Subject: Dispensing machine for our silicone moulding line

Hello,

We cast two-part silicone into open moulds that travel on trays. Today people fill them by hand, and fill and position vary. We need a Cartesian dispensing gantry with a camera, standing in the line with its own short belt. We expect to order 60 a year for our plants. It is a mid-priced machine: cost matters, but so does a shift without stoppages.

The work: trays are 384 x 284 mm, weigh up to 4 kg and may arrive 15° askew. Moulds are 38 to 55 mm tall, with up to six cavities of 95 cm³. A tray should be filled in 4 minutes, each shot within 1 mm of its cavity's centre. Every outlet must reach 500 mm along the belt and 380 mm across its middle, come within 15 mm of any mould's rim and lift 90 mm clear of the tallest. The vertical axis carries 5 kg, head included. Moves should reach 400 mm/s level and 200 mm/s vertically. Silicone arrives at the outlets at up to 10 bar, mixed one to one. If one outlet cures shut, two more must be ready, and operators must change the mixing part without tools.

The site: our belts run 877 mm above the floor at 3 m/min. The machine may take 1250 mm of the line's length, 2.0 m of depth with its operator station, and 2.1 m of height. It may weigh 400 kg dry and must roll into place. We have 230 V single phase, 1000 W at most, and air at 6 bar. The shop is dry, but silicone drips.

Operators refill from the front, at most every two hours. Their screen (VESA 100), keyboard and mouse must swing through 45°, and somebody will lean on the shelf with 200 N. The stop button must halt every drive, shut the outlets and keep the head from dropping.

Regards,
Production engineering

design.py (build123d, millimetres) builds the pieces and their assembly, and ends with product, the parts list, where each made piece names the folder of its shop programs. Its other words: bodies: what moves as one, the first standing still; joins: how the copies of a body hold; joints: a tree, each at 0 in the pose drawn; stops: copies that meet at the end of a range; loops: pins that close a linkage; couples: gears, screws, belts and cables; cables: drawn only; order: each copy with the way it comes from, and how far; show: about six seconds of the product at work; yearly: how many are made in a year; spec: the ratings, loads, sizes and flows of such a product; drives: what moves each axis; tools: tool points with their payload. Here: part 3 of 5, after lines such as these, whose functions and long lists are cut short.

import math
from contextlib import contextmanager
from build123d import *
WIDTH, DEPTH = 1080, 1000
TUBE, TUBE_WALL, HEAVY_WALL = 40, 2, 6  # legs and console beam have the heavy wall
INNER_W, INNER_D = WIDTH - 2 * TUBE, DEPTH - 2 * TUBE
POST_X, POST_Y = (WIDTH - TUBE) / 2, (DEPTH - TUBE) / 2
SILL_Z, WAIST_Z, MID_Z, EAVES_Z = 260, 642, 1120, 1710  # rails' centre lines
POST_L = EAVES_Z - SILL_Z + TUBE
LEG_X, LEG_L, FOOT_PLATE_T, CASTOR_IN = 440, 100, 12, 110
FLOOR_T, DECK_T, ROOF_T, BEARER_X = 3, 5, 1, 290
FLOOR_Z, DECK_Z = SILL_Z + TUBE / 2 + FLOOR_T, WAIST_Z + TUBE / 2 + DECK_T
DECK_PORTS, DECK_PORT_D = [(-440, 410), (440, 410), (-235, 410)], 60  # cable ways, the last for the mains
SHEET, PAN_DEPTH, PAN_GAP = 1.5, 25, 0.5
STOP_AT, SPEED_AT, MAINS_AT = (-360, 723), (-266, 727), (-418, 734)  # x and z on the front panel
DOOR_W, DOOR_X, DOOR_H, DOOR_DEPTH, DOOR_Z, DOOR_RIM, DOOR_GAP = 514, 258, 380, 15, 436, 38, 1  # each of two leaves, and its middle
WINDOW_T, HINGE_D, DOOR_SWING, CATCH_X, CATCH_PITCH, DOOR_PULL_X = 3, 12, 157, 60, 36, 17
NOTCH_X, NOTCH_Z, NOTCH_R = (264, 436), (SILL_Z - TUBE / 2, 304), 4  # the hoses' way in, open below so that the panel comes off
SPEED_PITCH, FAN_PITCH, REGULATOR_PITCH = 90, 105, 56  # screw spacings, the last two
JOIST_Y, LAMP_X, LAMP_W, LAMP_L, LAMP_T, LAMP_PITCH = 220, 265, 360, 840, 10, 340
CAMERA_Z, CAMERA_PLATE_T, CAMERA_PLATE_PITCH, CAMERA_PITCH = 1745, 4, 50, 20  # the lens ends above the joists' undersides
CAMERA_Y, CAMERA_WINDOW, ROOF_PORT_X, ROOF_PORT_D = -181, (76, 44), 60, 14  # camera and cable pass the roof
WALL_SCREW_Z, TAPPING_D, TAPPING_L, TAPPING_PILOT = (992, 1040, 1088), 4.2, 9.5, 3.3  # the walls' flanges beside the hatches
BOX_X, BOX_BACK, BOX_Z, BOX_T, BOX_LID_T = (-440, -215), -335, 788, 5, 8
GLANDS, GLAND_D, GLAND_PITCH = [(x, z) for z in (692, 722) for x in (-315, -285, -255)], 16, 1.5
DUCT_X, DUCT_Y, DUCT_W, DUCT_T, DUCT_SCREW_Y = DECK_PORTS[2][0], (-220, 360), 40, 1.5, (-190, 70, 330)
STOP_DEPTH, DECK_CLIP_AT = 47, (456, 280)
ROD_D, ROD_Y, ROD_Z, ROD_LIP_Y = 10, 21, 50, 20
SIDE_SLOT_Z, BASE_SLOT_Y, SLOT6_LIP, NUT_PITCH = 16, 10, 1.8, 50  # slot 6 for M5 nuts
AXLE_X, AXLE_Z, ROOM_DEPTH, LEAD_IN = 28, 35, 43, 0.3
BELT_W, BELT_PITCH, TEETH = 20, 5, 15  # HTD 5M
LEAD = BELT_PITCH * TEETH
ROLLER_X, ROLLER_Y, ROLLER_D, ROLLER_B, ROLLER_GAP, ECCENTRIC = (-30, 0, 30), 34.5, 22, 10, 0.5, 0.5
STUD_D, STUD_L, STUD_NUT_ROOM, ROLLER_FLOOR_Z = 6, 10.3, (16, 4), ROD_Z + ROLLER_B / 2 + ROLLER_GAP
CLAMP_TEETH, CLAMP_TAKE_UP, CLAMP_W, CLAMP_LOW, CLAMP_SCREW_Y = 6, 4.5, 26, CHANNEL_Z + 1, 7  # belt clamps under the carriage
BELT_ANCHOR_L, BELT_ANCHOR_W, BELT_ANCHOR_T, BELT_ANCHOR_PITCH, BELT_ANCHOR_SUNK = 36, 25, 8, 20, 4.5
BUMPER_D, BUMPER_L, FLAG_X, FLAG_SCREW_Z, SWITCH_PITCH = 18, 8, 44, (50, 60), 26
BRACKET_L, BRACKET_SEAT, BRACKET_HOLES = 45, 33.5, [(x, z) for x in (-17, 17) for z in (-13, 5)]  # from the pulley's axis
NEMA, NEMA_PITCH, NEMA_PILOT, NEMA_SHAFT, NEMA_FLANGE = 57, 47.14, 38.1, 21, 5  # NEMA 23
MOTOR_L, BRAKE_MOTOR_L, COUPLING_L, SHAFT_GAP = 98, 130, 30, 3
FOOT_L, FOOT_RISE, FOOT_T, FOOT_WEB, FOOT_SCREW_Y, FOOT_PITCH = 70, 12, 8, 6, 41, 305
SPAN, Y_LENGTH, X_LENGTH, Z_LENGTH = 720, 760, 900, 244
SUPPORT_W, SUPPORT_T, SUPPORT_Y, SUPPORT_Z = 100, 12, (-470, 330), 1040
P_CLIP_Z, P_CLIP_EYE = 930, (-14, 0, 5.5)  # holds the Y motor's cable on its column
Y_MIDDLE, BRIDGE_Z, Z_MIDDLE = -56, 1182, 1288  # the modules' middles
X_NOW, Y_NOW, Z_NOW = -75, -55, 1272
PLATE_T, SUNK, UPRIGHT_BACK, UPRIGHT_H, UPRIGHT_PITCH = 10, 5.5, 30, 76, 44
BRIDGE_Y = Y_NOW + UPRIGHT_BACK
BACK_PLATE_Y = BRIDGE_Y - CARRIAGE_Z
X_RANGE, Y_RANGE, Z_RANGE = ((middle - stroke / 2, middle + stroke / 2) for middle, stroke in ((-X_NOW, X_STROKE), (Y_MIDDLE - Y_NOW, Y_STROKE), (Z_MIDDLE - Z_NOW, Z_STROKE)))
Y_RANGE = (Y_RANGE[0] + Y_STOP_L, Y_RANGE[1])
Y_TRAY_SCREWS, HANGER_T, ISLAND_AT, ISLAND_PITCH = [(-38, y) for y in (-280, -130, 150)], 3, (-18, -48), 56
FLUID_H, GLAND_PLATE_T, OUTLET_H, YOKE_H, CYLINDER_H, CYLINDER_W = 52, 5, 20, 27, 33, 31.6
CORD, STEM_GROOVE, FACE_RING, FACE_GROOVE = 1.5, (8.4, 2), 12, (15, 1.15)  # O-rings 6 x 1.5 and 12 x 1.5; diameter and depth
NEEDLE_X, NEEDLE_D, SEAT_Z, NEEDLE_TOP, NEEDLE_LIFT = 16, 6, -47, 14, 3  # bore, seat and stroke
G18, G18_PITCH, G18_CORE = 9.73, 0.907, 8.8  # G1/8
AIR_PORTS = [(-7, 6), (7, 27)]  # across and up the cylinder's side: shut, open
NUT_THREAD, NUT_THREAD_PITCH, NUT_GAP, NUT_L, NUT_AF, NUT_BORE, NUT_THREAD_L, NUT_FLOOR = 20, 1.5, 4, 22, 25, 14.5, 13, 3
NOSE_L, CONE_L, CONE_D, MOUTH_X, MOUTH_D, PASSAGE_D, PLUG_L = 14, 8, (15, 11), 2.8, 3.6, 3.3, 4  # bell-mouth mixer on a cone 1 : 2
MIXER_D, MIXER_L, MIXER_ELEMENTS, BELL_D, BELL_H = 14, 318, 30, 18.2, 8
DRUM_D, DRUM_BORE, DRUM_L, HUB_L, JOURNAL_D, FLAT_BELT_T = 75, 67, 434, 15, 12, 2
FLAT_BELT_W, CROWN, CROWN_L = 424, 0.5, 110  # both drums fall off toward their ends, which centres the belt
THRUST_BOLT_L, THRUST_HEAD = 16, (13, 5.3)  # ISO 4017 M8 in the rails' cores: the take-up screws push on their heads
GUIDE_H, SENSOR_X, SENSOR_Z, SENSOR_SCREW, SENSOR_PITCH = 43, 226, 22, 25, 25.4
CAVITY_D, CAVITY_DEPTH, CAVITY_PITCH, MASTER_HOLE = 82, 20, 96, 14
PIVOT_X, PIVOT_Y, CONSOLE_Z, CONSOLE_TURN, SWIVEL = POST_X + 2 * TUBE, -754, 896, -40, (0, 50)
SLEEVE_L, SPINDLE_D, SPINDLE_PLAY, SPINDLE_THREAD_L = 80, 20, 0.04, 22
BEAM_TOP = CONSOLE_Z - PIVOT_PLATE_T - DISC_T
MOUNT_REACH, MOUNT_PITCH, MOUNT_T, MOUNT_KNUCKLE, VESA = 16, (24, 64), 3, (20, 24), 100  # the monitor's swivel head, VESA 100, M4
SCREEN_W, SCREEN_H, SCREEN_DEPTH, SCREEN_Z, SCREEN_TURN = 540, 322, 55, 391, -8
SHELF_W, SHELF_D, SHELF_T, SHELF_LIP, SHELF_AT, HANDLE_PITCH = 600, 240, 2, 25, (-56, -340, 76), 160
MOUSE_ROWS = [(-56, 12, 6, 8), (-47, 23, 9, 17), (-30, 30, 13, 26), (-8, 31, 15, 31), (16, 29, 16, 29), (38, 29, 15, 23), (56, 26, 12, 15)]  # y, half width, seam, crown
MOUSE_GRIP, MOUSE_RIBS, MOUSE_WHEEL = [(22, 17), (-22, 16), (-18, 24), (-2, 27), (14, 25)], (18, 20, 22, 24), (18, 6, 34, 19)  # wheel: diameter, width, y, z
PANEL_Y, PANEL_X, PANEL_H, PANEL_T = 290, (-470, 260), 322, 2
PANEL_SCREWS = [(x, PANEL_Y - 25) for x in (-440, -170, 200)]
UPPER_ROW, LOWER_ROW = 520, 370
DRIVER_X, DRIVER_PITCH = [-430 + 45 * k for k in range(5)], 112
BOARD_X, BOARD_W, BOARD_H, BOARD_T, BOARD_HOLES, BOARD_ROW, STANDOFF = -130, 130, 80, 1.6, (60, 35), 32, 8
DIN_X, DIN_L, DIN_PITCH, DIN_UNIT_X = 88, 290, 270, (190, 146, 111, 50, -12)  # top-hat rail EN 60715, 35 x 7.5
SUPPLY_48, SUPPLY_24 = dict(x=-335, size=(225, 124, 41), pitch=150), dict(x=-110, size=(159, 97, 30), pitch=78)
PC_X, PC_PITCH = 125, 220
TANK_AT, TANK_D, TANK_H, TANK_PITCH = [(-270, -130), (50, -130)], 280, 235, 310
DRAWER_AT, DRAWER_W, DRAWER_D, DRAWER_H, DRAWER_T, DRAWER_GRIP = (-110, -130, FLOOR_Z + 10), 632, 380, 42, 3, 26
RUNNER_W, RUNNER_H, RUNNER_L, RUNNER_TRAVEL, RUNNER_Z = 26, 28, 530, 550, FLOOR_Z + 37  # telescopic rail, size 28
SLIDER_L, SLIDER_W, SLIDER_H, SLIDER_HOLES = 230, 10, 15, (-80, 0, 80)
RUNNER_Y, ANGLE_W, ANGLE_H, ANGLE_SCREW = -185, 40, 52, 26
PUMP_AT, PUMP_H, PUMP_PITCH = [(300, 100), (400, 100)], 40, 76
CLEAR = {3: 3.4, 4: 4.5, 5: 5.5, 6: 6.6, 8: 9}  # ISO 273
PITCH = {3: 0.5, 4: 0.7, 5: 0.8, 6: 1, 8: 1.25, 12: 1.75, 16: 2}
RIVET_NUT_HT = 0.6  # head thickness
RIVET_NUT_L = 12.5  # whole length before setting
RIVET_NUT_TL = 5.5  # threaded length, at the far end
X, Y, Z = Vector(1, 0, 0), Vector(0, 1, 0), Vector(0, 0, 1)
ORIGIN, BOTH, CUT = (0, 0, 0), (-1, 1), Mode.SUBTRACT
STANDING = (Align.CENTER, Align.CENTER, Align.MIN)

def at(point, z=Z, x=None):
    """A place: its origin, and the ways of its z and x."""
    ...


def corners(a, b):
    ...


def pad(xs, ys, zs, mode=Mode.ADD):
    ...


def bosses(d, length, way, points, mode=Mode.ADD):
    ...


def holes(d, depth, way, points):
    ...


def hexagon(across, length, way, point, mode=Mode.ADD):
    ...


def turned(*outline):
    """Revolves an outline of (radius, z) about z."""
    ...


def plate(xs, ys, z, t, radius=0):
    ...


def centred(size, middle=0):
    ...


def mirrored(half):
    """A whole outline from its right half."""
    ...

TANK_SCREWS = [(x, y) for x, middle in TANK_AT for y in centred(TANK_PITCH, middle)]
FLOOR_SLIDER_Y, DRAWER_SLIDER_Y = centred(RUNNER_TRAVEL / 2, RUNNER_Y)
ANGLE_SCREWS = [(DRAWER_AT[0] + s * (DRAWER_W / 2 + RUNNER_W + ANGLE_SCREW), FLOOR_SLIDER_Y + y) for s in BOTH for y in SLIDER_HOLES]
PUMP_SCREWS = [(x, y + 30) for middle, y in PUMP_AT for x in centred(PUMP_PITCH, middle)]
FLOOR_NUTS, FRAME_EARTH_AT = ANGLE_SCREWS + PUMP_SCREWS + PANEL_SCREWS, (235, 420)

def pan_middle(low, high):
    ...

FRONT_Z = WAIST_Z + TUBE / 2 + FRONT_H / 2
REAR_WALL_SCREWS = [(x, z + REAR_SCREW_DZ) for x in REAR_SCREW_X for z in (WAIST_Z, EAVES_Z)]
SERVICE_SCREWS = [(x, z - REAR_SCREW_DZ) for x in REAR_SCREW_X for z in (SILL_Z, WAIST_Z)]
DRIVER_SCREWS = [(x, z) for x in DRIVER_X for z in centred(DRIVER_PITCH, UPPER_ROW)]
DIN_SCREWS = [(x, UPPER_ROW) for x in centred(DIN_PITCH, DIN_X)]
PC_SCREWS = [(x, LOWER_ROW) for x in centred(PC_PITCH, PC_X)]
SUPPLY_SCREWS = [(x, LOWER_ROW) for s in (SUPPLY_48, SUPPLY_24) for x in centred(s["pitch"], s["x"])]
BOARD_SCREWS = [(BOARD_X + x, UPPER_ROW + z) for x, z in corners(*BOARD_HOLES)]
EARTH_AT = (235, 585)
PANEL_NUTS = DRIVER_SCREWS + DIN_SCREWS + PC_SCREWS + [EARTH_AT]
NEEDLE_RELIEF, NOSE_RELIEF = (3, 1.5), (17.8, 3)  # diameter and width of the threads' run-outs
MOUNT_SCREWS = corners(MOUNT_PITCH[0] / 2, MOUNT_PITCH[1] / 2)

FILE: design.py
def make_supply(supply):
    (length, width, height), pitch = supply["size"], supply["pitch"]
    with BuildPart() as part:
        pad(centred(length), centred(width), (0, height))
        pad((length / 2 - 17, length / 2), centred(width - 6), (18, height), CUT)
        holes(4, 6, Z, [(u, 0, 0) for u in centred(pitch)])
    return part.part


def make_pc():
    with BuildPart() as part:
        pad(centred(PC_PITCH + 16), centred(90), (0, 3))
        pad(centred(200), centred(130), (3, 60))
        with Locations((0, 20, 60)):
            with GridLocations(12, 0, 15, 1):
                Box(6, 90, 16, mode=CUT)
        holes(CLEAR[4], 3, Z, [(x, 0, 0) for x in centred(PC_PITCH)])
    return part.part


def make_din_rail():
    with BuildPart() as part:
        with BuildSketch(Plane.YZ):
            Polygon(*mirrored([(13.5, 0), (13.5, 6.5), (17.5, 6.5), (17.5, 7.5), (12.5, 7.5), (12.5, 1)]), align=None)
        extrude(amount=DIN_L / 2, both=True)
        holes(CLEAR[4], 1, Z, [(x, 0, 0) for x in centred(DIN_PITCH)])
    return part.part


def make_din_unit(width, height, depth):
    with BuildPart() as part:
        with BuildSketch(Plane.YZ):
            Polygon(*mirrored([(17.5, 7.5), (17.5, 6.5), (15, 6.5), (15, 3), (height / 2, 3), (height / 2, depth - 18), (22, depth - 18), (22, depth)]), align=None)
        extrude(amount=width / 2, both=True)
    return part.part


def make_earth_tag():
    with BuildPart() as part:
        bosses(8, 1, Z, [ORIGIN])
        pad((3, 16), centred(4), (0, 1))
        pad((8, 16), centred(4), (1, 4))
        holes(4.3, 1, Z, [ORIGIN])
    return part.part


def snap_in(width, height, depth):
    """A body with a bezel and two spring latches for 1.5 sheet."""
    plate(centred(width + 3), centred(height + 3), 0, 2.5, 1.5)
    pad(centred(width - 0.2), centred(height - 0.2), (-depth, 0))
    with BuildSketch(Plane.YZ) as latches:
        Polygon(*mirrored([(height / 2 - 0.2, -12), (height / 2 + 0.5, -SHEET)]), align=None)
    extrude(latches.sketch, 4, both=True)
    for s in BOTH:
        pad(centred(width), (s * (height / 2 - 2.5), s * (height / 2 - 1.1)), (-14, 0), CUT)


def make_mains_switch():
    with BuildPart() as part:
        snap_in(22, 28.5, 24)
        with BuildSketch(Plane.YZ):
            Polygon((-11, 2.5), (11, 2.5), (11, 4), (0, 5), (-11, 9), align=None)
        extrude(amount=8.5, both=True)
    return part.part


def make_mains_inlet():
    with BuildPart() as part:
        snap_in(27.4, 31.4, 26)
        pad(centred(23), (-5, 11), (-14, 3), CUT)
    return part.part


def make_fan():
    with BuildPart() as part:
        plate(centred(120), centred(120), 0, 25, 6)
        holes(114, 25, Z, [ORIGIN])
        bosses(44, 25, Z, [ORIGIN])
        with Locations((0, 0, 12)):
            with PolarLocations(39, 7):
                Box(38, 24, 1.5, rotation=(50, 0, 0))
        holes(4, 25, Z, [(x, y, 0) for x, y in corners(FAN_PITCH / 2, FAN_PITCH / 2)])
    return part.part


def make_stop_body():
    with BuildPart() as part:
        turned((0, -13), (11, -13), (11, 0), (17, 0), (17, 10), (9.2, 11), (9.2, 4), (0, 4))
    return part.part


def make_stop_head():
    with BuildPart() as part:
        bosses(40, 15, Z, [(0, 0, 17)])
        fillet(part.edges().group_by(Axis.Z)[-1], 7)
        bosses(18.2, 8, Z, [(0, 0, 9)])
    return part.part


def make_stop_contacts():
    with BuildPart() as part:  # fixing ring and two NC blocks
        bosses(29, 12, -Z, [(0, 0, -SHEET)])
        pad(centred(30), centred(38), (-STOP_DEPTH, -13))
        holes(22, 13, -Z, [ORIGIN])
    return part.part


def make_speed_controller():
    with BuildPart() as part:
        plate(centred(60), centred(100), 0, 4, 2)
        pad(centred(52), centred(80), (-90, 0))
        pad((10, 24), (-28, -10), (4, 7))  # run switch
        bosses(5, 2, Z, [(-10, 24, 4)])  # lamp
        bosses(20, 14, Z, [(7, 18, 4)])  # speed knob
        holes(CLEAR[4], 4, Z, [(0, y, 0) for y in centred(SPEED_PITCH)])
    return part.part


def make_tray_sensor():
    with BuildPart() as part:
        plate(centred(20), centred(32), 0, 11, 2)
        holes(3, 11, Z, [(0, y, 0) for y in centred(SENSOR_PITCH)])
    return part.part


def make_camera():
    with BuildPart() as part:  # looks along -y
        pad(centred(29), (-12, 30), (0, 29))
        bosses(26, 6, -Y, [(0, -12, 14.5)])
        bosses(28, 32, -Y, [(0, -18, 14.5)])
        holes(24, 3, Y, [(0, -50, 14.5)])
        pad(centred(12), (16, 30), centred(8.5, 14.5), CUT)  # RJ45 socket
        holes(3, 6, Z, [(x, 0, 0) for x in centred(CAMERA_PITCH)])
    return part.part


def make_lamp():
    with BuildPart() as part:
        plate(centred(LAMP_W), centred(LAMP_L), 0, 10, 4)
        holes(CLEAR[5], 10, Z, [(x, y, 0) for x, y in corners(LAMP_PITCH / 2, JOIST_Y)])
    return part.part


def make_grommet(hole, t, lip):
    r = hole / 2
    with BuildPart() as part:
        turned((r - 3, -2), (r + lip, -2), (r + lip, 0), (r, 0), (r, t), (r + 4, t), (r + 4, t + 2), (r - 3, t + 2))
    return part.part


def make_cable_gland():
    with BuildPart() as part:
        bosses(18, 23, Z, [ORIGIN])
        fillet(part.edges().group_by(Axis.Z)[-1], 4)
        bosses(GLAND_D, 7, -Z, [ORIGIN])
        for z, height in ((0, 5.5), (9, 9)):
            hexagon(19, height, Z, (0, 0, z))
        holes(7, 30, -Z, [(0, 0, 23)])
    return part.part


def make_trunking():
    side = DUCT_W / 2
    with BuildPart() as part:
        with BuildSketch(Plane.XZ):
            Polygon(*mirrored([(side, 0), (side, DUCT_W - 3), (side + 0.5, DUCT_W - 3), (side, DUCT_W), (side - DUCT_T, DUCT_W), (side - DUCT_T, DUCT_T)]), align=None)
        extrude(amount=DUCT_Y[0] - DUCT_Y[1])
        holes(CLEAR[5], DUCT_T, Z, [(0, y - DUCT_Y[0], 0) for y in DUCT_SCREW_Y])
    return part.part


def make_trunking_lid():
    side = DUCT_W / 2
    with BuildPart() as part:
        with BuildSketch(Plane.XZ):
            Polygon(*mirrored([(side + 0.5, 0), (side + 0.5, -3), (side, -3), (side + 0.5, -6), (side + 2, -6), (side + 2, DUCT_T)]), align=None)
        extrude(amount=DUCT_Y[0] - DUCT_Y[1])
    return part.part


def make_cable_tie():
    with BuildPart() as part:  # drawn tight round the twelve air tubes
        with BuildSketch():
            RectangleRounded(26, 20, 5)
            with Locations((14.5, 0)):
                Rectangle(4, 5)
            RectangleRounded(24, 18, 4, mode=CUT)
        extrude(amount=1.8, both=True)
    return part.part


def make_conduit_end():
    with BuildPart() as part:
        Cylinder(14, 36)
        chamfer(part.edges().filter_by(GeomType.CIRCLE), 3)
        Cylinder(8, 36, mode=CUT)
    return part.part


def make_cable_clip():
    with BuildPart() as part:
        plate((P_CLIP_EYE[0], 7), centred(12), 0, SHEET)
        bosses(12, 12, Y, [Vector(P_CLIP_EYE) - 6 * Y])
        holes(8, 12, Y, [Vector(P_CLIP_EYE) - 6 * Y])
        holes(CLEAR[6], SHEET, Z, [ORIGIN])
        split(bisect_by=Plane.XY)
    return part.part


def make_edge_trim():
    with BuildPart() as part:  # grips a sheet that stands on z = 0
        length = NOTCH_X[1] - NOTCH_X[0] - 2 * NOTCH_R
        pad(centred(length), centred(6), (-2, 8))
        fillet(part.edges().filter_by(Axis.X), 2)
        pad(centred(length), centred(SHEET - 0.2), (0, 8), CUT)
    return part.part


# ---------------------------------------------------------------- Bought parts: console and fittings

def make_monitor():
    with BuildPart() as part:  # its VESA face lies on z = 0
        with BuildSketch():
            RectangleRounded(118, 140, 8)
        extrude(amount=24)
        with BuildSketch(Plane.XY.offset(24)):
            RectangleRounded(300, 200, 20)
        with BuildSketch(Plane.XY.offset(SCREEN_DEPTH - 14)):
            RectangleRounded(SCREEN_W - 20, SCREEN_H - 20, 10)
        loft()
        plate(centred(SCREEN_W), centred(SCREEN_H), SCREEN_DEPTH - 14, 14, 4)
        pad(centred(SCREEN_W - 28), centred(SCREEN_H - 34, 1), (SCREEN_DEPTH - 3, SCREEN_DEPTH), CUT)
        holes(4, 10, Z, [(x, y, 0) for x, y in corners(VESA / 2, VESA / 2)])
    return part.part


def make_mount_base():
    d, length = MOUNT_KNUCKLE
    with BuildPart() as part:  # a fork with its clamp bolt; the origin lies on the bolt, which runs along y
        plate(centred(40), centred(80), -MOUNT_REACH, 5.5, 4)
        for s in BOTH:
            bosses(d, 10, s * Y, [(0, s * length / 2, 0)])
            pad(centred(d), (s * length / 2, s * (length / 2 + 10)), (-MOUNT_REACH, 0))
            hexagon(13, 5, s * Y, (0, s * (length / 2 + 10), 0))
        bosses(8, length, Y, [(0, -length / 2, 0)])
        holes(5, 5.5, Z, [(x, y, -MOUNT_REACH) for x, y in MOUNT_SCREWS])
    return part.part


def make_mount_plate():
    d, length = MOUNT_KNUCKLE
    with BuildPart() as part:  # set once, and locked by the clamp bolt
        plate(centred(VESA + 16), centred(VESA + 16), MOUNT_REACH - MOUNT_T, MOUNT_T, 8)
        bosses(d, length, Y, [(0, -length / 2, 0)])
        pad(centred(d), centred(length), (0, MOUNT_REACH))
        holes(8.1, length, Y, [(0, -length / 2, 0)])
        holes(CLEAR[4], MOUNT_T, -Z, [(x, y, MOUNT_REACH) for x, y in corners(VESA / 2, VESA / 2)])
    return part.part


def make_screen():
    with BuildPart() as part:
        plate(centred(SCREEN_W - 30), centred(SCREEN_H - 36, 1), SCREEN_DEPTH - 3, 1)
    return part.part


KEY = 18.8
KEY_ROWS = [  # widths in keys from the front row back; a negative one is a gap
    [1.25, 1.25, 1.25, 6.25, 1.25, 1.25, 1.25, 1.25, -0.25, 1, 1, 1, -0.25, 2, 1, 1],
    [2.25, *[1] * 10, 2.75, -1.25, 1, -1.25, 1, 1, 1, 1],
    [1.75, *[1] * 11, 2.25, -3.5, 1, 1, 1, 1],
    [1.5, *[1] * 12, 1.5, -0.25, 1, 1, 1, -0.25, 1, 1, 1, 1],
    [*[1] * 13, 2, -0.25, 1, 1, 1, -0.25, 1, 1, 1, 1],
    [1, -1, 1, 1, 1, 1, -0.5, 1, 1, 1, 1, -0.5, 1, 1, 1, 1, -0.25, 1, 1, 1]]


def make_keyboard():
    keys = {}
    for row, widths in enumerate(KEY_ROWS):
        for k, w in enumerate(widths):
            if w > 0:
                keys.setdefault(w, []).append(((sum(map(abs, widths[:k])) + w / 2 - 11.25) * KEY, (row - 2.6 + 0.35 * (row == 5)) * KEY, 15))
    with BuildPart() as part:
        plate(centred(440), centred(142), 0, 15, 6)
        chamfer(part.edges().group_by(Axis.Z)[-1], 2)
        for w, points in keys.items():
            with Locations(*points):
                Box(w * KEY - 3.5, KEY - 3.5, 6, align=STANDING)
    return part.part


def mouse_skin(inset=0):
    with BuildPart() as skin:
        for y, half, seam, crown in MOUSE_ROWS:
            w, top = half - inset, crown - inset
            flank = [(w, seam - inset), (0.68 * w, 0.7 * top + 0.3 * seam)]
            with BuildSketch(Plane.XZ.offset(-y)):
                with BuildLine():
                    back = Spline(*flank, (0, top), *[(-x, z) for x, z in reversed(flank)])
                    Polyline(back @ 1, (1.5 - w, 0), (w - 1.5, 0), back @ 0)
                make_face()
        loft()
    return skin.part


def mouse_grip_room(ribs=()):
    with BuildPart() as room:
        with BuildSketch(Plane.YZ):
            Polygon(*reversed(MOUSE_GRIP), align=None)
            for z in ribs:
                with Locations((0, z)):
                    Rectangle(80, 0.9, mode=CUT)
        extrude(amount=40, both=True)
    return room.part


def make_mouse():
    (d, width, y, z), skin, room = MOUSE_WHEEL, mouse_skin(), mouse_grip_room()
    with BuildPart() as part:
        add(skin)
        add(room, mode=CUT)
        pad(centred(1), (y, 60), (10, 40), CUT)  # between the two buttons
        bosses(d, width, X, [(-width / 2, y, z)], CUT)
    return part.part


def make_mouse_grips():
    pads, ribs = mouse_skin(0.7) & mouse_grip_room(), mouse_skin() & mouse_grip_room(MOUSE_RIBS)
    with BuildPart() as part:
        add(pads)
        add(ribs)
    return part.part


def make_mouse_wheel():
    d, width, y, z = MOUSE_WHEEL
    with BuildPart() as part:
        bosses(d, width, X, [(-width / 2, y, z)])
        fillet(part.edges().filter_by(GeomType.CIRCLE), 1.5)
    return part.part


def make_handle():
    with BuildPart() as part:
        with BuildSketch(Plane.XZ):
            Polygon(*mirrored([(HANDLE_PITCH / 2 - 12, 36), (HANDLE_PITCH / 2 - 8, 0), (HANDLE_PITCH / 2 + 10, 0), (HANDLE_PITCH / 2 + 4, 44)]), align=None)
        extrude(amount=10, both=True)
        fillet(part.edges().filter_by(Axis.Y).filter_by_position(Axis.Z, 30, 50), 3)
        holes(5, 10, Z, [(x, 0, 0) for x in centred(HANDLE_PITCH)])
    return part.part


def make_hinge_pin():
    with BuildPart() as part:
        turned((0, -30), (3, -30), (HINGE_D / 2, -25), (HINGE_D / 2, 0), (3.5, 0), (3.5, 18), (0, 18))
    return part.part

def make_hinge_cap():
    with BuildPart() as part:
        turned((0, 30), (3, 30), (HINGE_D / 2, 25), (HINGE_D / 2, 0), (3.55, 0), (3.55, 19), (0, 19))
    return part.part


def make_catch():
    with BuildPart() as part:
        pad(centred(CATCH_PITCH + 12), centred(16), (-3, 0))
        pad(centred(26), (-TUBE / 2 - DOOR_GAP - DOOR_DEPTH + SHEET, 8), (-14, 0))
        holes(CLEAR[5], 3, -Z, [(x, 0, 0) for x in centred(CATCH_PITCH)])
    return part.part


FOOT_PLATE_Z = SILL_Z - TUBE / 2 - LEG_L - FOOT_PLATE_T


def make_levelling_foot():
    with BuildPart() as part:
        turned((0, 0), (40, 0), (40, 5), (14, 24), (8, 26), (8, 185), (0, 185))
        hexagon(24, 9, Z, (0, 0, 26))
    return part.part


def make_castor():
    with BuildPart() as part:  # lifted off the floor by the levelling feet
        bosses(12, 15, Z, [ORIGIN])
        bosses(52, 16, -Z, [ORIGIN])
        with BuildSketch(Plane.YZ):
            Polygon((-22, -16), (18, -72), (36, -72), (24, -16), align=None)
        extrude(amount=17, both=True)
        pad(centred(29), (-30, 70), (-110, -19), CUT)
        bosses(75, 25, X, [(-12.5, 26, -63)])
        bosses(12, 38, X, [(-19, 26, -63)])
    return part.part


# ---------------------------------------------------------------- The work

def make_tray():
    with BuildPart() as part:
        for inset, z, mode in ((0, 0, Mode.ADD), (1, 1, CUT)):
            with BuildSketch(Plane.XY.offset(z)):
                RectangleRounded(350 - 2 * inset, 250 - 2 * inset, 20 - inset)
            with BuildSketch(Plane.XY.offset(38)):
                RectangleRounded(368 - 2 * inset, 268 - 2 * inset, 29 - inset)
            loft(mode=mode)
            if not inset:
                plate(centred(384), centred(284), 36, 2, 37)
    return part.part


def make_master(length, width, height, count):
    with BuildPart() as part:
        plate(centred(length), centred(width), 0, height, 4)
        with Locations((0, 0, height)):
            with GridLocations(CAVITY_PITCH, CAVITY_PITCH, count, count):
                Hole(CAVITY_D / 2, CAVITY_DEPTH)
            if count > 1:
                Hole(MASTER_HOLE / 2, CAVITY_DEPTH)
    return part.part


def make_casting():
    with BuildPart() as part:
        bosses(CAVITY_D - 0.2, CAVITY_DEPTH - 2, Z, [ORIGIN])
    return part.part


# ---------------------------------------------------------------- Parts list

S235, DC01, V2A, V2A_CUT, C45 = "mild steel S235", "steel DC01", "stainless steel 304", "stainless steel 303", "steel C45"
AL, AL_PROFILE = "aluminium 6061-T6", "aluminium 6063-T6"
WHITE, BLACK, ZINC, STAINLESS = "#ecebe6 paint", "#17181b paint", "zinc steel", "stainless steel"
CLEAR_AL, BLACK_AL, BLACK_PLASTIC = "aluminium", "#1d1f24 anodised", "#1a1b1e plastic"


def made(material, finish, *names, **more):
    return {name: {"folder": name.lower().replace(" ", "_"), "material": material, "finish": finish, **more} for name in names}


def bought(name, finish, material, grams, threads=(), **more):
    return {"bought": name, "finish": finish, "material": material, "grams": grams, **({"threads": threads} if threads else {}), **more}


def thread(d, depth, way, points=(ORIGIN,), male=False, pitch=None):
    return [{"male": male, "d": d, "pitch": pitch or PITCH[d], "from": list(p), "to": list(Vector(p) + depth * way)} for p in points]


def along_x(pitch, z=0):
    return [(x, 0, z) for x in centred(pitch)]


def motor_pieces(name, sold_as, stator_grams):
    return {f"{name} caps": bought(sold_as, CLEAR_AL, "aluminium", 220), f"{name} stator": bought(sold_as, "#24262c paint", "steel", stator_grams),
            f"{name} rotor": bought(sold_as, "steel", "steel", 330)}


def rod_piece(length):
    return bought(f"hardened chromed shaft 10 h6 x {length}, ends tapped M5", "chrome", "steel", round(0.617 * length),
                  thread(5, 13, X, [(-length / 2, 0, 0)]) + thread(5, 13, -X, [(length / 2, 0, 0)]))


def belt_piece(length):
    cut = round(2 * (length + 2 * AXLE_X) + LEAD - BELT_ANCHOR_L - CLAMP_TAKE_UP)  # its ends lie under the carriage
    return bought(f"timing belt HTD 5M x {BELT_W}, polyurethane with steel cords, cut to {cut}", "#74777f plastic", "rubber", round(0.08 * cut), flexible=True)


def slot_nut_piece(m):
    return bought(f"sliding slot nut 22 long for slot 8, M{m}", ZINC, "steel", 11, thread(m, 6.4, -Z))


def slot_bar_piece(pitch):
    return bought(f"sliding slot nut for slot 6, 2 x M5 at {pitch}", ZINC, "steel", round(0.3 * pitch), thread(5, 4.8, -Z, along_x(pitch, 1.3)))


STEPPER = "closed-loop stepper motor NEMA 23, 2 N m, 48 V 4 A, 1000-line encoder"
CHAIN = "cable chain 25 x 50, pitch 45, snap-open links, with end brackets and cable ties"
FLANGED = "flanged ball bearing F6800-2RS, 10 x 19 x 5"
GEAR_MOTOR = "worm gear motor 230 V 40 W, 90 : 1, hollow shaft 12, with tacho"
CYLINDER = "compact air cylinder, bore 20, double acting, through rod with stroke nut"
PUMP = "metering gear pump 3 cm3 a turn, stainless, 20 bar, with relief valve and three outlets"
STOP = "emergency stop button 22 mm, 40 mushroom, latching, turn to release"
MONITOR, MOUSE = "monitor 23 inch, 230 V 20 W, VESA 100", "wireless mouse"
MOUNT = "monitor head VESA 100 with clamp bolt, for 10 kg, base tapped M5"
HINGE = "lift-off weld-on hinge, barrel 12, pin 7"
MIXER = f"static mixer, bell mouth, {MIXER_ELEMENTS} elements"
ROLLER = "double-row U-groove guide roller 22 x 10 for 10 mm shaft, static 2.3 kN radial and 0.8 kN axial, on a stud M6"
RUNNER = f"telescopic rail 28 x 26 x {RUNNER_L}, travel {RUNNER_TRAVEL}, 1 kN, sliders tapped M5, with end stops and hold-in detent"
STUD_THREAD = thread(STUD_D, 5, -Z, [(0, 0, ROLLER_B / 2 + ROLLER_GAP + STUD_L)], male=True)
DIN_UNITS = {"Breaker": (36, 82, 70), "Contactor": (45, 78, 84), "Belt relay": (18, 78, 64), "Terminals": (96, 56, 48),
             "Safety relay": (22.5, 84, 100)}  # width, height, depth

PIECES = {
    **made(S235, WHITE, "Post", "Front post", "Side rail", "Front rail", "Catch rail", "Rear rail", "Joist", "Leg", "Foot plate", "Floor", "Deck"),
    **made(S235, WHITE, "Control box", "Box lid"),
    **made(DC01, WHITE, "Roof", "Lower wall", "Entry wall", "Exit wall", "Upper wall", "Front panel", "Door", "Rear wall", "Service panel"),
    **made("acrylic", "clear", "Window"),
    **made(DC01, ZINC, "Mounting plate", "Conveyor stand", "Y chain tray", "X chain tray", "Box cover", "Drawer", "Runner angle"),
    **made(AL_PROFILE, CLEAR_AL, "Column", "Short column", "Conveyor rail", "Y body", "X body", "Z body"),
    **made(AL_PROFILE, BLACK_AL, "Module foot"),
    **made(AL, CLEAR_AL, "Support plate", "Bearing block", "Camera plate", "Head plate", "Steady bar", "Yoke"),
    **made(AL, "#a5a3a2 anodised", "Fluid body", "Gland plate"),
    **made(AL, BLACK_AL, "End housing", "Carriage", "End plate", "Belt clamp", "Motor bracket", "Bridge plate", "Upright", "Back plate"),
    **made(AL, "#c8283c anodised", "Stage plate"),
    **made("PA12", "#c8283c plastic", "Stage cover", "Travel stop"),
    **made(AL, "#4b4a4e anodised", "Outlet block", threads=thread(NUT_THREAD, NOSE_L - NOSE_RELIEF[1], Z, [(0, 0, -NOSE_L)], male=True, pitch=NUT_THREAD_PITCH)),
    **made(V2A_CUT, STAINLESS, "Mixer nut", threads=thread(NUT_THREAD, NUT_THREAD_L, -Z, pitch=NUT_THREAD_PITCH)),
    **made(V2A_CUT, STAINLESS, "Needle"),
    **made(C45, "blackened steel", "Idler shaft", "Drive shaft", "Cross shaft", "Drum hub", "Drive hub"),
    **made("structural steel S355", "blackened steel", "Drum shell"),
    **made("structural steel S355", BLACK, "Spindle"),
    **made(S235, "blackened steel", "Belt anchor"),
    **made(V2A, STAINLESS, "Slider bed", "Long guide", "Short guide", "Sensor bracket", "Flag"),
    **made("rubber NBR", "#f0702c plastic", "Bumper"),
    **made("rubber NBR", "black rubber", "Keeper"),
    **made("acetal (POM)", BLACK_PLASTIC, "Friction disc"),
    **made(S235, BLACK, "Console beam", "Pivot sleeve", "Pivot plate", "Chain hanger"),
    **made(DC01, BLACK, "Console arm", "Mast", "Mast cheek", "Shelf riser", "Shelf"),
    **made("FR4", "green plastic", "Interface board"),

    "Clinch nut M4": {"bought": "CLINCH M4"}, "Clinch nut M5": {"bought": "CLINCH M5"},
    "Rivet nut": bought("blind rivet nut M5, reduced head, sheet 0.5-3, steel", ZINC, ZINC, 1.64, thread(5, RIVET_NUT_TL, -Z, [(0, 0, RIVET_NUT_HT - RIVET_NUT_L + RIVET_NUT_TL)])),
    "Lock nut M4": {"bought": "ISO10511 M4"}, "Nut M16": {"bought": "ISO4032 M16"}, "Lock nut M12": {"bought": "ISO7040 M12"},
    "Thin nut M6": {"bought": "ISO4035 M6"}, "Standoff": {"bought": f"STANDOFF M3x{STANDOFF}"},
    "Thrust bolt": {"bought": f"ISO4017 M8x{THRUST_BOLT_L}"},
    "Tapping screw": {"bought": f"TAPPING {TAPPING_D}x{TAPPING_L}", "finish": "blackened steel"},
    "Plug": bought("screw plug M5 with sealing ring, hexagon socket, stainless", STAINLESS, "stainless steel", 1.4, thread(5, PLUG_L, -Z, male=True)),
    "Bush": bought("wrapped composite bush 20 x 23 x 20", "tin", "steel", 15),
    "Flanged bush": bought("wrapped bush ISO 3547, PTFE-lined, bore 20, 21.5 long, with a flange 30", "tin", "steel", 19),
    "Disc spring": bought("Belleville spring DIN 2093 C 40, 2.3 high when free, 1 kN at 1.5", "blackened steel", "spring steel", 7.3),
    "Thrust washer": bought("hardened washer 20.2 x 44 x 4, ground", "steel", "steel", 38),
    "End washer": bought("washer DIN 440 M12, 13.5 x 44 x 4", ZINC, "steel", 43),
    "Face ring": {"bought": f"ORING {FACE_RING}x{CORD}", "material": "rubber FKM"},
    "O-ring": {"bought": f"ORING {NEEDLE_D}x{CORD}", "material": "rubber FKM"},
    "Drum bearing": {"bought": "BEARING 6001"}, "Drum bearing inner": {"bought": "BEARING 6001"},
    "Pulley bearing": bought(FLANGED, "steel", "steel", 4), "Pulley bearing inner": bought(FLANGED, "steel", "steel", 2),
    "Circlip": bought("shaft circlip DIN 471 10 x 1, groove 9.6 x 1.1", "blackened steel", "spring steel", 0.4, flexible=True),
    "Slot nut M6": slot_nut_piece(6), "Slot nut M8": slot_nut_piece(8),
    "Double slot nut": slot_bar_piece(NUT_PITCH), "Switch slot nut": slot_bar_piece(SWITCH_PITCH),
    "Y rod": rod_piece(Y_LENGTH), "X rod": rod_piece(X_LENGTH), "Z rod": rod_piece(Z_LENGTH),
    "Y belt": belt_piece(Y_LENGTH), "X belt": belt_piece(X_LENGTH), "Z belt": belt_piece(Z_LENGTH),
    "Roller": bought(ROLLER, "steel", "steel", 24, STUD_THREAD),
    "Eccentric roller": bought(f"{ROLLER}, eccentric by {ECCENTRIC}", "steel", "steel", 24, STUD_THREAD),
    "Pulley": bought("timing pulley HTD 5M, 15 teeth, belt 20, bore 10", CLEAR_AL, "aluminium", 18, thread(4, 4.3, X, [(5, 0, 0)])),
    "Stage wheel": bought("timing pulley HTD 3M, 40 teeth, belt 9, bore 8", CLEAR_AL, "aluminium", 33, thread(4, 13.5, X, [(4, 0, 0)])),
    "Stage pinion": bought("timing pulley HTD 3M, 20 teeth, belt 9, bore 8", CLEAR_AL, "aluminium", 7, thread(4, 4, X, [(4, 0, 0)])),
    "Stage belt": bought("timing belt HTD 213-3M-9", "black rubber", "rubber", 5, flexible=True),
    "Coupling": bought("clamp coupling 8 x 8, 20 x 30, slit hubs with their screws, 3 N m", CLEAR_AL, "aluminium", 20),
    **motor_pieces("Motor", STEPPER, 650),
    **motor_pieces("Y motor", STEPPER + ", two shaft ends", 650),
    **motor_pieces("Z motor", STEPPER + ", power-off brake 24 V 2 N m", 1100),
    "Home switch": bought("slotted photoelectric switch 24 V NPN, on a foot", BLACK_PLASTIC, "PBT", 8),
    "Chain link": bought(CHAIN, "#3c3f46 plastic", "PA6", 38), "Chain plugs": bought(CHAIN, "#e6cf12 plastic", "PA6", 0.4),
    "Fixed chain end": bought(CHAIN, "#3c3f46 plastic", "PA6", 22), "Moving chain end": bought(CHAIN, "#3c3f46 plastic", "PA6", 22),
    "Flat belt": bought(f"PVC conveyor belt {FLAT_BELT_W} x {FLAT_BELT_T}, closed by a lace and pin", "#26282c plastic", "rubber", 2200, flexible=True),
    "Gear motor": bought(GEAR_MOTOR, "#b9bcc0 paint", "aluminium", 3400), "Gear motor sleeve": bought(GEAR_MOTOR, "steel", "steel", 80),
    "Cylinder": bought(CYLINDER, CLEAR_AL, "aluminium", 85, thread(5, 4.5, -X, [(CYLINDER_W / 2, y, z) for y, z in AIR_PORTS])),
    "Cylinder rod": bought(CYLINDER, "chrome", "steel", 65, thread(4, 10, Z, [(0, 0, NEEDLE_TOP - YOKE_H)])),
    "Air elbow": bought("push-in swivel elbow M5, tube 6", "#e4e2dc plastic", "PBT", 5, thread(5, 3.5, -Z, male=True)),
    "Hose elbow": bought("swivel elbow G1/8 with sealing ring, check valve and hose ferrule", "brass", "brass", 95, thread(G18, 5.5, -Z, male=True, pitch=G18_PITCH)),
    "Mixer": bought(MIXER, "#f58fc0 plastic", "PP", 24), "Middle mixer": bought(MIXER, "#efe9e6 plastic", "PP", 24),
    "Pump": bought(PUMP, STAINLESS, "stainless steel", 2300, thread(4, 9, -Z, [(x, y, 0) for x, y in BRACKET_HOLES])),
    "Pump shaft": bought(PUMP, STAINLESS, "stainless steel", 20),
    "Tank": bought("pressure tank 12 l, stainless, 4 bar, with filler, dip tube, reducer and safety valve", STAINLESS, "stainless steel", 6500),
    "Runner beam": bought(RUNNER, ZINC, "steel", 1250),
    "Runner slider": bought(RUNNER, ZINC, "steel", 260, thread(5, SLIDER_W, -X, [(RUNNER_W / 2, y, 0) for y in SLIDER_HOLES])),
    "Valve island": bought("valve island, three 5/2 solenoid valves 24 V 2.5 W, spring return, twin outlets", "#2c3038 plastic", "aluminium", 420,
                           thread(4, 8, -Z, [(0, y, 0) for y in centred(ISLAND_PITCH)])),
    "Regulator": bought("air filter regulator G1/4 with switching gauge 24 V, 10 bar", "#c4c6c8 paint", "aluminium", 380, thread(4, 8, Z, along_x(REGULATOR_PITCH))),
    "Reservoir": bought("air reservoir 0.1 l, 10 bar, on feet, with check valve in its inlet, for tube 8", CLEAR_AL, "aluminium", 220, thread(4, 8, Z, along_x(REGULATOR_PITCH))),
    "Driver": bought("closed-loop stepper driver 48 V 6 A peak", BLACK_PLASTIC, "aluminium", 280),
    "Drive supply": bought("enclosed power supply 48 V 600 W", CLEAR_AL, "aluminium", 950, thread(4, 6, Z, along_x(SUPPLY_48["pitch"]))),
    "Control supply": bought("enclosed power supply 24 V 150 W", CLEAR_AL, "aluminium", 480, thread(4, 6, Z, along_x(SUPPLY_24["pitch"]))),
    "Computer": bought("fanless industrial PC 24 V 45 W with six-axis motion card and a powered Ethernet port", "#30343a paint", "aluminium", 1900),
    "Top-hat rail": bought(f"top-hat rail EN 60715, 35 x 7.5 x {DIN_L}", ZINC, "steel", 90),
    "Breaker": bought("circuit breaker 230 V C6, two poles, for top-hat rail", "#e8e8e4 plastic", "PA6", 220),
    "Contactor": bought("contactor 230 V 9 A with mirror contact, coil 24 V, for top-hat rail", "#53575e plastic", "PA6", 340),
    "Belt relay": bought("relay 230 V 6 A, coil 24 V, for top-hat rail", "#3f66a8 plastic", "PA6", 60),
    "Safety relay": bought("safety relay 24 V 2 W, two channels, monitored reset, three contacts 6 A, for top-hat rail", "#e6cf12 plastic", "PA6", 190),
    "Terminals": bought("terminal blocks 2.5 mm2, 16 ways with earth, for top-hat rail", "#9b9ea3 plastic", "PA6", 170),
    "Earth tag": bought("ring terminal M4, 2.5 mm2, protective earth", "tin", "copper", 1),
    "Mains switch": bought("rocker switch 31 x 25, two poles, 250 V 16 A", BLACK_PLASTIC, "PA6", 14),
    "Mains inlet": bought("IEC 60320 C14 inlet with fuse 250 V 6.3 A, snap-in", BLACK_PLASTIC, "PA6", 16),
    "Fan": bought("fan 120 x 25, 24 V 3 W", BLACK_PLASTIC, "PBT", 150, thread(4, 25, Z, [(x, y, 0) for x, y in corners(FAN_PITCH / 2, FAN_PITCH / 2)])),
    "Stop body": bought(STOP, "#c8641e plastic", "PA6", 18, thread(22, 13, -Z, male=True, pitch=1)), "Stop head": bought(STOP, "#b81e1e plastic", "PA6", 14),
    "Stop contacts": bought("contact block 2 NC, 24 V 3 A, with fixing ring M22", BLACK_PLASTIC, "PA6", 30, thread(22, 11.5, -Z, [(0, 0, -SHEET)], pitch=1)),
    "Speed controller": bought("motor speed controller 230 V 40 W, panel 60 x 100", BLACK_PLASTIC, "ABS", 260),
    "Tray sensor": bought("diffuse photoelectric sensor 24 V NPN", "#8d9094 plastic", "PBT", 20, thread(3, 11, Z, [(0, y, 0) for y in centred(SENSOR_PITCH)])),
    "Camera": bought("GigE camera 5 megapixel, power over Ethernet 3 W, with 8 mm C-mount lens", BLACK, "aluminium", 170, thread(3, 6, Z, along_x(CAMERA_PITCH))),
    "Lamp": bought("LED light panel 24 V 24 W", "white plastic", "acrylic", 2400),
    "Grommet": bought("rubber grommet for a 60 hole in 5 plate", "black rubber", "rubber", 10),
    "Roof grommet": bought("rubber grommet for a 14 hole in 1 sheet", "black rubber", "rubber", 1.5),
    "Cable gland": bought("polyamide dome gland M16 x 1.5 with strain relief, for 4.5 to 10 mm", "#c4c6c8 plastic", "PA6", 6.4, thread(GLAND_D, 7, -Z, male=True, pitch=GLAND_PITCH)),
    "Trunking": bought(f"cable trunking {DUCT_W} x {DUCT_W}, cut to {DUCT_Y[1] - DUCT_Y[0]}", "#9b9ea3 plastic", "PVC", 145),
    "Trunking lid": bought(f"snap-on lid for cable trunking {DUCT_W}, cut to {DUCT_Y[1] - DUCT_Y[0]}", "#9b9ea3 plastic", "PVC", 70),
    "Cable tie": bought("cable tie 3.6 x 140, cut off", BLACK_PLASTIC, "PA6", 0.5, flexible=True),
    "Conduit end": bought("end fitting for conduit 16", "#e4e2d0 plastic", "PA6", 15),
    "Cable clip": bought("lined steel cable clamp for 8 mm, 12 wide, hole M6", ZINC, "steel", 5),
    "Edge trim": bought("clip-on edge trim 6 x 10 for sheet 1 to 2", "black rubber", "rubber", 10),
    "Monitor": bought(MONITOR, BLACK_PLASTIC, "ABS", 2400, thread(4, 10, Z, [(x, y, 0) for x, y in corners(VESA / 2, VESA / 2)])),
    "Screen": bought(MONITOR, "#aebfcc plastic", "glass", 330),
    "Keyboard": bought("USB keyboard", "#2a2b2f plastic", "ABS", 500),
    "Mouse": bought(MOUSE, "#b9bec4 plastic", "ABS", 70), "Mouse grips": bought(MOUSE, "black rubber", "TPE", 8),
    "Mouse wheel": bought(MOUSE, "#b9bec4 plastic", "ABS", 2),
    "Mount base": bought(MOUNT, BLACK, "steel", 200, thread(5, 5.5, Z, [(x, y, -MOUNT_REACH) for x, y in MOUNT_SCREWS])),
    "Mount plate": bought(MOUNT, BLACK, "steel", 380),
    "Handle": bought(f"bridge handle {HANDLE_PITCH}, M5", BLACK_PLASTIC, "PA6", 60, thread(5, 10, Z, along_x(HANDLE_PITCH))),
    "Hinge pin": bought(HINGE, WHITE, "steel", 28), "Hinge cap": bought(HINGE, WHITE, "steel", 18),
    "Catch": bought("magnetic catch 40 N", "white plastic", "PA6", 20),
    "Levelling foot": bought("levelling foot 80, M16 x 150, 10 kN", ZINC, "steel", 480, thread(16, 150, Z, [(0, 0, 35)], male=True)),
    "Castor": bought("heavy-duty stem castor 75, M12, 200 kg", "#3a3b3e paint", "steel", 700, thread(12, 15, Z, male=True)),
    "Tray": bought("steel tray 384 x 284", STAINLESS, "stainless steel", 900, prop=True),
    "Large master": bought("master with four cavities", "#f1e27c plastic", "ABS", 1500, prop=True),
    "Small master": bought("master with one cavity", "#d0762e plastic", "ABS", 300, prop=True),
    "Casting": bought("poured silicone", "#f99bcb plastic", "silicone", 105, prop=True),
}


# ---------------------------------------------------------------- Putting it together

PLACES, BODIES, ORDER = {}, {"frame": []}, []
JOINS, JOINTS, STOPS, LOOPS, COUPLES, DRIVES, CABLES = [], [], [], [], [], [], []
BENCHES = [ORDER]
SCREW_STANDARD = {"Cap": "ISO4762", "Button": "ISO7380", "Set": "ISO4026"}  # set screws, needles and all screws of the axes go in with thread locker


def listed(vector):
    return [round(v, 4) + 0 for v in vector]


def copies(piece, shape):
    return [place * shape for place in PLACES[piece]]


def join(kind, these, those):
    """Joins copies pair by pair, or all of them to one."""
    JOINS.extend([a, those[k % len(those)], kind] for k, a in enumerate(these))


class Site:
    """A frame of reference on a body; what is put there becomes the next step of assembly."""

    def __init__(self, body, frame=Location()):
        self.body, self.frame = body, frame

    def within(self, place=Location(), body=None):
        return Site(body or self.body, self.frame * place)

    def point(self, point):
        return (self.frame * Pos(point)).position

    def way(self, way):
        return self.point(way) - self.frame.position

    def add(self, piece, places=(ORIGIN,)):
        there = PLACES.setdefault(piece, [])
        names = [f"{piece}-{len(there) + k + 1}" for k in range(len(places))]
        there.extend(self.frame * (p if isinstance(p, Location) else Pos(p)) for p in places)
        BODIES.setdefault(self.body, []).extend(names)
        return names

    def step(self, names, *moves, in_place=None):
        """moves lead from the piece's place outward."""
        if in_place:
            BENCHES[-1].append({"put": names, "in_place": in_place})
        elif len(moves) == 1:
            BENCHES[-1].append({"put": names, "from": listed(self.way(moves[0]).normalized()), "travel": round(moves[0].length)})
        else:
            BENCHES[-1].append({"put": names, **({"path": [listed(self.way(m)) for m in moves]} if moves else {})})
        return names

    def put(self, piece, places=(ORIGIN,), *moves, in_place=None):
        return self.step(self.add(piece, places), *moves, in_place=in_place)

    def screws(self, kind, m, length, way, points, reach=0, then=(), finish=ZINC):
        piece = f"{kind} screw M{m}x{length}"
        PIECES[piece] = {"bought": f"{SCREW_STANDARD[kind]} M{m}x{length}", "finish": finish}
        return self.put(piece, [at(p, -way) for p in points], -(length + reach + 10) * way, *then)

    def clinch(self, m, sheet, side, points):
        """Self-clinching nuts on that side of a sheet."""
        join("press", self.put(f"Clinch nut M{m}", [at(p, side) for p in points], 20 * side), sheet)

    def rivet_nuts(self, rail, side, points, *then):
        join("crimp", self.put("Rivet nut", [at(p, side) for p in points], 20 * side, *then), rail)

    @contextmanager
    def aside(self, group, *moves, in_place=None):
        """What is put inside the block is built on the bench, and then goes in as one."""
        BENCHES.append([])
        yield
        steps = BENCHES.pop()
        BENCHES[-1].append({"group": group, "steps": steps})
        self.step([f"@{group}"], *moves, in_place=in_place)

    def via(self, point, way=None):
        """A point that a cable runs through."""
        return [self.body, listed(self.point(point)), *([] if way is None else [listed(self.way(way).normalized())])]

    def route(self, radius, *points):
        """A cable's straight runs from point to point, with round corners."""
        points = [Vector(p) for p in points]
        runs = [b - a for a, b in zip(points, points[1:])]
        stations = [self.via(points[0], runs[0])]
        for corner, before, after in zip(points[1:], runs, runs[1:]):
            r = min(radius, 0.49 * before.length, 0.49 * after.length)
            stations += [self.via(corner - r * before.normalized(), before), self.via(corner + r * after.normalized(), after)]
        return [*stations, self.via(points[-1], runs[-1])]

    def joint(self, name, kind, point, axis, **more):
        """A joint on this body; returns the site of the body that it moves."""
        JOINTS.append({"name": name, "type": kind, "on": self.body, "moves": name, "at": listed(self.point(point)), "axis": listed(self.way(axis)), **more})
        return self.within(body=name)


def drive(joint, motor, rated, peak, speed, **more):
    DRIVES.append({"joint": joint, "by": motor, "rated": rated, "peak": peak, "speed": speed, **more})


BOOTH = Site("frame")
BRIDGE = BOOTH.joint("y", "slide", (-SPAN / 2, Y_NOW, SUPPORT_Z + FOOT_RISE + ROD_Z), Y, range=list(Y_RANGE))
SADDLE = BRIDGE.joint("x", "slide", (X_NOW, BRIDGE_Y - ROD_Z, BRIDGE_Z), X, range=list(X_RANGE))
HEAD = SADDLE.joint("z", "slide", (X_NOW, BACK_PLATE_Y - PLATE_T - ROD_Z, Z_NOW), Z, range=list(Z_RANGE))
FRONT, REAR = -DEPTH / 2, DEPTH / 2
REAR_IN, REAR_OUT, LAMP_Z = REAR + RIVET_NUT_HT, REAR + RIVET_NUT_HT + SHEET, EAVES_Z - TUBE / 2 - RIVET_NUT_HT - LAMP_T
HINGES = [(s * (DOOR_X + (DOOR_W + HINGE_D) / 2), FRONT - HINGE_D / 2, z) for z in centred(DOOR_H - 120, DOOR_Z) for s in BOTH]


def facing_front(x, y, z):
    return at((x, y, z), -Y, X)


def facing_rear(x, y, z):
    return at((x, y, z), Y, -X)


def weld_booth():
    posts = BOOTH.step([BOOTH.add("Post" if y > 0 else "Front post", [at((x, y, (SILL_Z + EAVES_Z) / 2), X, Z)])[0] for x, y in corners(POST_X, POST_Y)])
    sides, fronts = {}, {}
    for z, front in ((SILL_Z, "Front rail"), (WAIST_Z, "Catch rail"), (MID_Z, None), (EAVES_Z, "Front rail")):
        sides[z] = BOOTH.put("Side rail", [at((s * POST_X, 0, z), Z, Y) for s in BOTH], POST_L * Z)
        join("weld", sides[z] * 2, posts[::2] + posts[1::2])
        if not front:
            continue
        fronts[z] = BOOTH.put(front, [(0, -POST_Y, z)], -TUBE * 2 * Y)
        ends = fronts[z] + BOOTH.put("Rear rail", [(0, POST_Y, z)], TUBE * 2 * Y)
        join("weld", posts, ends)
        if z == EAVES_Z:
            joists = BOOTH.put("Joist", [(0, s * JOIST_Y, z) for s in BOTH], TUBE * 2 * Z)
            join("weld", joists + joists[::-1], sides[z])
        else:
            bearers = BOOTH.put("Side rail", [at((s * BEARER_X, 0, z), Z, Y) for s in BOTH], POST_L * Z)
            join("weld", bearers + bearers[::-1], ends)
        if z == SILL_Z:
            legs = BOOTH.put("Leg", [at((x, y, z - (TUBE + LEG_L) / 2), X, Z) for x, y in corners(LEG_X, POST_Y)], -TUBE * Z)
            join("weld", legs, ends)
            join("weld", BOOTH.put("Foot plate", [at((i * LEG_X, j * POST_Y, FOOT_PLATE_Z), Z, -j * X) for i, j in corners(1, 1)], -TUBE * Z), legs)
            with BOOTH.aside("floor", POST_L * Z):
                sheet = BOOTH.put("Floor", [(0, 0, z + TUBE / 2)])
                for m, points in ((5, FLOOR_NUTS), (4, [FRAME_EARTH_AT])):
                    BOOTH.clinch(m, sheet, -Z, [(x, y, z + TUBE / 2) for x, y in points])
        else:
            sheet = BOOTH.put("Deck" if z == WAIST_Z else "Roof", [(0, 0, z + TUBE / 2)], POST_L * Z)
        join("weld", ends + sides[z], sheet)
    for k, (s, middle) in enumerate(zip(BOTH, ("Entry wall", "Exit wall"))):
        for wall, low, high in (("Lower wall", SILL_Z, WAIST_Z), (middle, WAIST_Z, MID_Z), ("Upper wall", MID_Z, EAVES_Z)):
            join("weld", BOOTH.put(wall, [at((s * WIDTH / 2, -PAN_GAP, pan_middle(low, high)), -s * X, -s * Y)], s * TUBE * X), [sides[low][k]])
    box = BOOTH.put("Control box", [ORIGIN], -200 * Y)
    join("weld", ["Deck-1"] + BOOTH.put("Box lid", [(0, 0, BOX_Z)], -200 * Y), box)
    with BOOTH.aside("front panel", -TUBE * Y):  # a bead of sealant closes the gap to the control box
        panel = BOOTH.put("Front panel", [facing_rear(0, FRONT, FRONT_Z)])
        BOOTH.clinch(4, panel, Y, [(SPEED_AT[0], FRONT + SHEET, z) for z in centred(SPEED_PITCH, SPEED_AT[1])])
    join("weld", panel, fronts[WAIST_Z])
    beam = BOOTH.put("Console beam", [at((POST_X + TUBE, (PIVOT_Y - POST_Y) / 2, BEAM_TOP - TUBE / 2), Z, -Y)], TUBE * X)
    join("weld", [posts[2]] + BOOTH.put("Pivot sleeve", [(PIVOT_X, PIVOT_Y, BEAM_TOP - SLEEVE_L)], TUBE * X), beam)
    join("weld", BOOTH.put("Hinge pin", HINGES, -20 * Y), posts[::2])


def stand_booth():
    """After coating."""
    BOOTH.put("Castor", [(x, y, FOOT_PLATE_Z) for x, y in corners(LEG_X, POST_Y - CASTOR_IN)], -30 * Z)
    for k, (x, y) in enumerate(corners(LEG_X, POST_Y)):
        with BOOTH.aside(f"foot {k + 1}", -LEG_L * Z):
            BOOTH.put("Levelling foot", [at((x, y, 0), Z, -y * X)])
            BOOTH.put("Nut M16", [at((x, y, FOOT_PLATE_Z), -Z, -y * X)], LEG_L * Z)
    join("snap", BOOTH.put("Grommet", [(x, y, DECK_Z - DECK_T) for x, y in DECK_PORTS], 20 * Z), ["Deck-1"])
    join("snap", BOOTH.put("Roof grommet", [(ROOF_PORT_X, CAMERA_Y, EAVES_Z + TUBE / 2)], 20 * Z), ["Roof-1"])
    for s in BOTH:
        BOOTH.put("Tapping screw", [facing_rear(s * POST_X, SHEET - INNER_D / 2, z) for z in WALL_SCREW_Z], 20 * Y, -s * TUBE * X, -100 * Y)
    BOOTH.rivet_nuts(["Catch rail-1"], -Z, [(a + b, -POST_Y, WAIST_Z - TUBE / 2) for a, b in corners(CATCH_X, CATCH_PITCH / 2)])
    for k, level in enumerate((SILL_Z, WAIST_Z, EAVES_Z), 1):
        BOOTH.rivet_nuts([f"Rear rail-{k}"], Y, [(x, REAR, z) for x, z in REAR_WALL_SCREWS + SERVICE_SCREWS if abs(z - level) < TUBE])
    for k, s in enumerate(BOTH, 1):
        BOOTH.rivet_nuts([f"Joist-{k}"], -Z, [(a + b, s * JOIST_Y, EAVES_Z - TUBE / 2) for a, b in corners(LAMP_X, LAMP_PITCH / 2)])
    BOOTH.rivet_nuts(["Joist-1"], Y, [(x, TUBE / 2 - JOIST_Y, EAVES_Z) for x in centred(CAMERA_PLATE_PITCH)], -60 * Z, 800 * Y)


def fit_motor(site, motor, turning):
    """The motor's face lies on the site's z = 0; returns its fixed and its turning part."""
    caps, stator, rotor = site.step(site.add(f"{motor} caps") + site.add(f"{motor} stator") + site.within(body=turning).add(f"{motor} rotor"), -30 * Z)
    return [caps, rotor]


NEMA_SCREWS = [(x, y, -NEMA_FLANGE) for x, y in corners(NEMA_PITCH / 2, NEMA_PITCH / 2)]


def motor_face(site, socket=-Y):
    return site.within(at((0, 0, BRACKET_L), -Z, socket.cross(Z)))


def couple_motor(site, motor, turning, shaft, socket=-Y):
    """Coupling, bracket and motor on a shaft that stands out along the site's z."""
    coupling = site.within(body=turning).put("Coupling", [(0, 0, (BRACKET_L - COUPLING_L) / 2)], 30 * Z)
    site.put("Motor bracket", [ORIGIN], 50 * Z)
    site.screws("Cap", 4, 40, -Z, [(x, y, BRACKET_SEAT) for x, y in BRACKET_HOLES], 12)
    face = motor_face(site, socket)
    parts = fit_motor(face, motor, turning)
    face.screws("Cap", 5, 16, Z, NEMA_SCREWS, MOTOR_L)
    join("clamp", [shaft, parts[1]], coupling)
    return parts


PUMPS = [BOOTH.within(facing_front(x, y, FLOOR_Z + PUMP_H)) for x, y in PUMP_AT]
HALF_OUT = dict(kind="slide", point=(DRAWER_AT[0], RUNNER_Y, RUNNER_Z), axis=-Y, range=[0, RUNNER_TRAVEL / 2], holds_by="hand")
DOORS_OPEN = {"left door": DOOR_SWING, "right door": DOOR_SWING}
LEFT_RUNNER = BOOTH.joint("left runner", **HALF_OUT, after=DOORS_OPEN)
DRAWER = LEFT_RUNNER.joint("drawer", **HALF_OUT, after=DOORS_OPEN)
RIGHT_RUNNER = BOOTH.joint("right runner", **HALF_OUT, after={**DOORS_OPEN, "drawer": RUNNER_TRAVEL / 2})
TANK_Z = DRAWER_AT[2] + DRAWER_T


def fit_drawer():
    with BOOTH.aside("tank drawer", -800 * Y):
        DRAWER.clinch(5, DRAWER.put("Drawer", [DRAWER_AT]), -Z, [(x, y, DRAWER_AT[2]) for x, y in TANK_SCREWS])
        front = DRAWER.within(Pos(DRAWER_AT) * facing_front(0, -DRAWER_D / 2, DRAWER_GRIP))
        front.put("Handle", [ORIGIN], 20 * Z)
        front.screws("Button", 5, 12, Z, along_x(HANDLE_PITCH, -DRAWER_T))
        for s, runner in zip(BOTH, (LEFT_RUNNER, RIGHT_RUNNER)):
            x = DRAWER_AT[0] + s * (DRAWER_W + RUNNER_W) / 2
            BOOTH.step(BOOTH.add("Runner slider", [at((x, FLOOR_SLIDER_Y, RUNNER_Z), Z, s * X)]) + runner.add("Runner beam", [(x, RUNNER_Y, RUNNER_Z)])
                       + DRAWER.add("Runner slider", [at((x, DRAWER_SLIDER_Y, RUNNER_Z), Z, -s * X)]), s * 30 * X)
            BOOTH.put("Runner angle", [at((x + s * RUNNER_W / 2, FLOOR_SLIDER_Y, FLOOR_Z), Z, -s * X)], s * 30 * X)
            for site, side, middle in ((BOOTH, s, FLOOR_SLIDER_Y), (DRAWER, -s, DRAWER_SLIDER_Y)):
                site.screws("Button", 5, 12, -side * X, [(x + side * (RUNNER_W / 2 + DRAWER_T), middle + y, RUNNER_Z) for y in SLIDER_HOLES])
        DRAWER.put("Tank", [(x, y, TANK_Z) for x, y in TANK_AT], 60 * Z)
        DRAWER.screws("Button", 5, 10, -Z, [(x, y, TANK_Z + 4) for x, y in TANK_SCREWS], TANK_H + 30)
    BOOTH.screws("Button", 5, 10, -Z, [(x, y, FLOOR_Z + DRAWER_T) for x, y in ANGLE_SCREWS], ANGLE_H, [-400 * Y])

def fit_base():
    panel = BOOTH.within(Pos(0, PANEL_Y, 0))
    with panel.aside("electrics", 300 * Y):
        plate_copy = panel.put("Mounting plate")
        join("press", panel.put("Standoff", [facing_rear(x, -PANEL_T, z) for x, z in BOARD_SCREWS], -20 * Y), plate_copy)
        panel.clinch(4, plate_copy, -Y, [(x, -PANEL_T, z) for x, z in PANEL_NUTS])
        panel.put("Interface board", [facing_rear(BOARD_X, STANDOFF - PANEL_T, UPPER_ROW)], 20 * Y)
        panel.screws("Button", 3, 6, -Y, [(x, STANDOFF - PANEL_T + BOARD_T, z) for x, z in BOARD_SCREWS])
        panel.put("Driver", [facing_rear(x, 0, UPPER_ROW) for x in DRIVER_X], 90 * Y)
        for piece, x in (("Drive supply", SUPPLY_48["x"]), ("Control supply", SUPPLY_24["x"]), ("Computer", PC_X)):
            panel.put(piece, [facing_rear(x, 0, LOWER_ROW)], 90 * Y)
        rail = panel.put("Top-hat rail", [facing_rear(DIN_X, 0, UPPER_ROW)], 90 * Y)
        panel.put("Earth tag", [facing_rear(EARTH_AT[0], 0, EARTH_AT[1])], 90 * Y)
        panel.screws("Button", 4, 6, Y, [(x, -PANEL_T, z) for x, z in SUPPLY_SCREWS])
        panel.screws("Button", 4, 8, -Y, [(x, 3, z) for x, z in DRIVER_SCREWS + PC_SCREWS])
        panel.screws("Button", 4, 6, -Y, [(x, 1, z) for x, z in DIN_SCREWS + [EARTH_AT]])
        for piece, x in zip(DIN_UNITS, DIN_UNIT_X):
            join("snap", panel.put(piece, [facing_rear(x, 0, UPPER_ROW)], 90 * Y), rail)
    BOOTH.screws("Button", 5, 8, -Z, [(x, y, FLOOR_Z + PANEL_T) for x, y in PANEL_SCREWS], 10, [-800 * Y])
    BOOTH.put("Earth tag", [at((*FRAME_EARTH_AT, FLOOR_Z), Z, -X)], 20 * Z, 200 * Y)  # on a masked spot
    BOOTH.screws("Button", 4, 6, -Z, [(*FRAME_EARTH_AT, FLOOR_Z + 1)], 10, [200 * Y])
    for pump, name in zip(PUMPS, ("pump a", "pump b")):
        with BOOTH.aside(name, -800 * Y):
            _, shaft = pump.step(pump.add("Pump") + pump.joint(name, "hinge", ORIGIN, Z).add("Pump shaft"))
            drive(name, couple_motor(pump, "Motor", name, shaft, Y), 1, 2, 1200)
    BOOTH.screws("Button", 5, 12, -Z, [(x, y, FLOOR_Z + 6) for x, y in PUMP_SCREWS], 100, [-800 * Y])
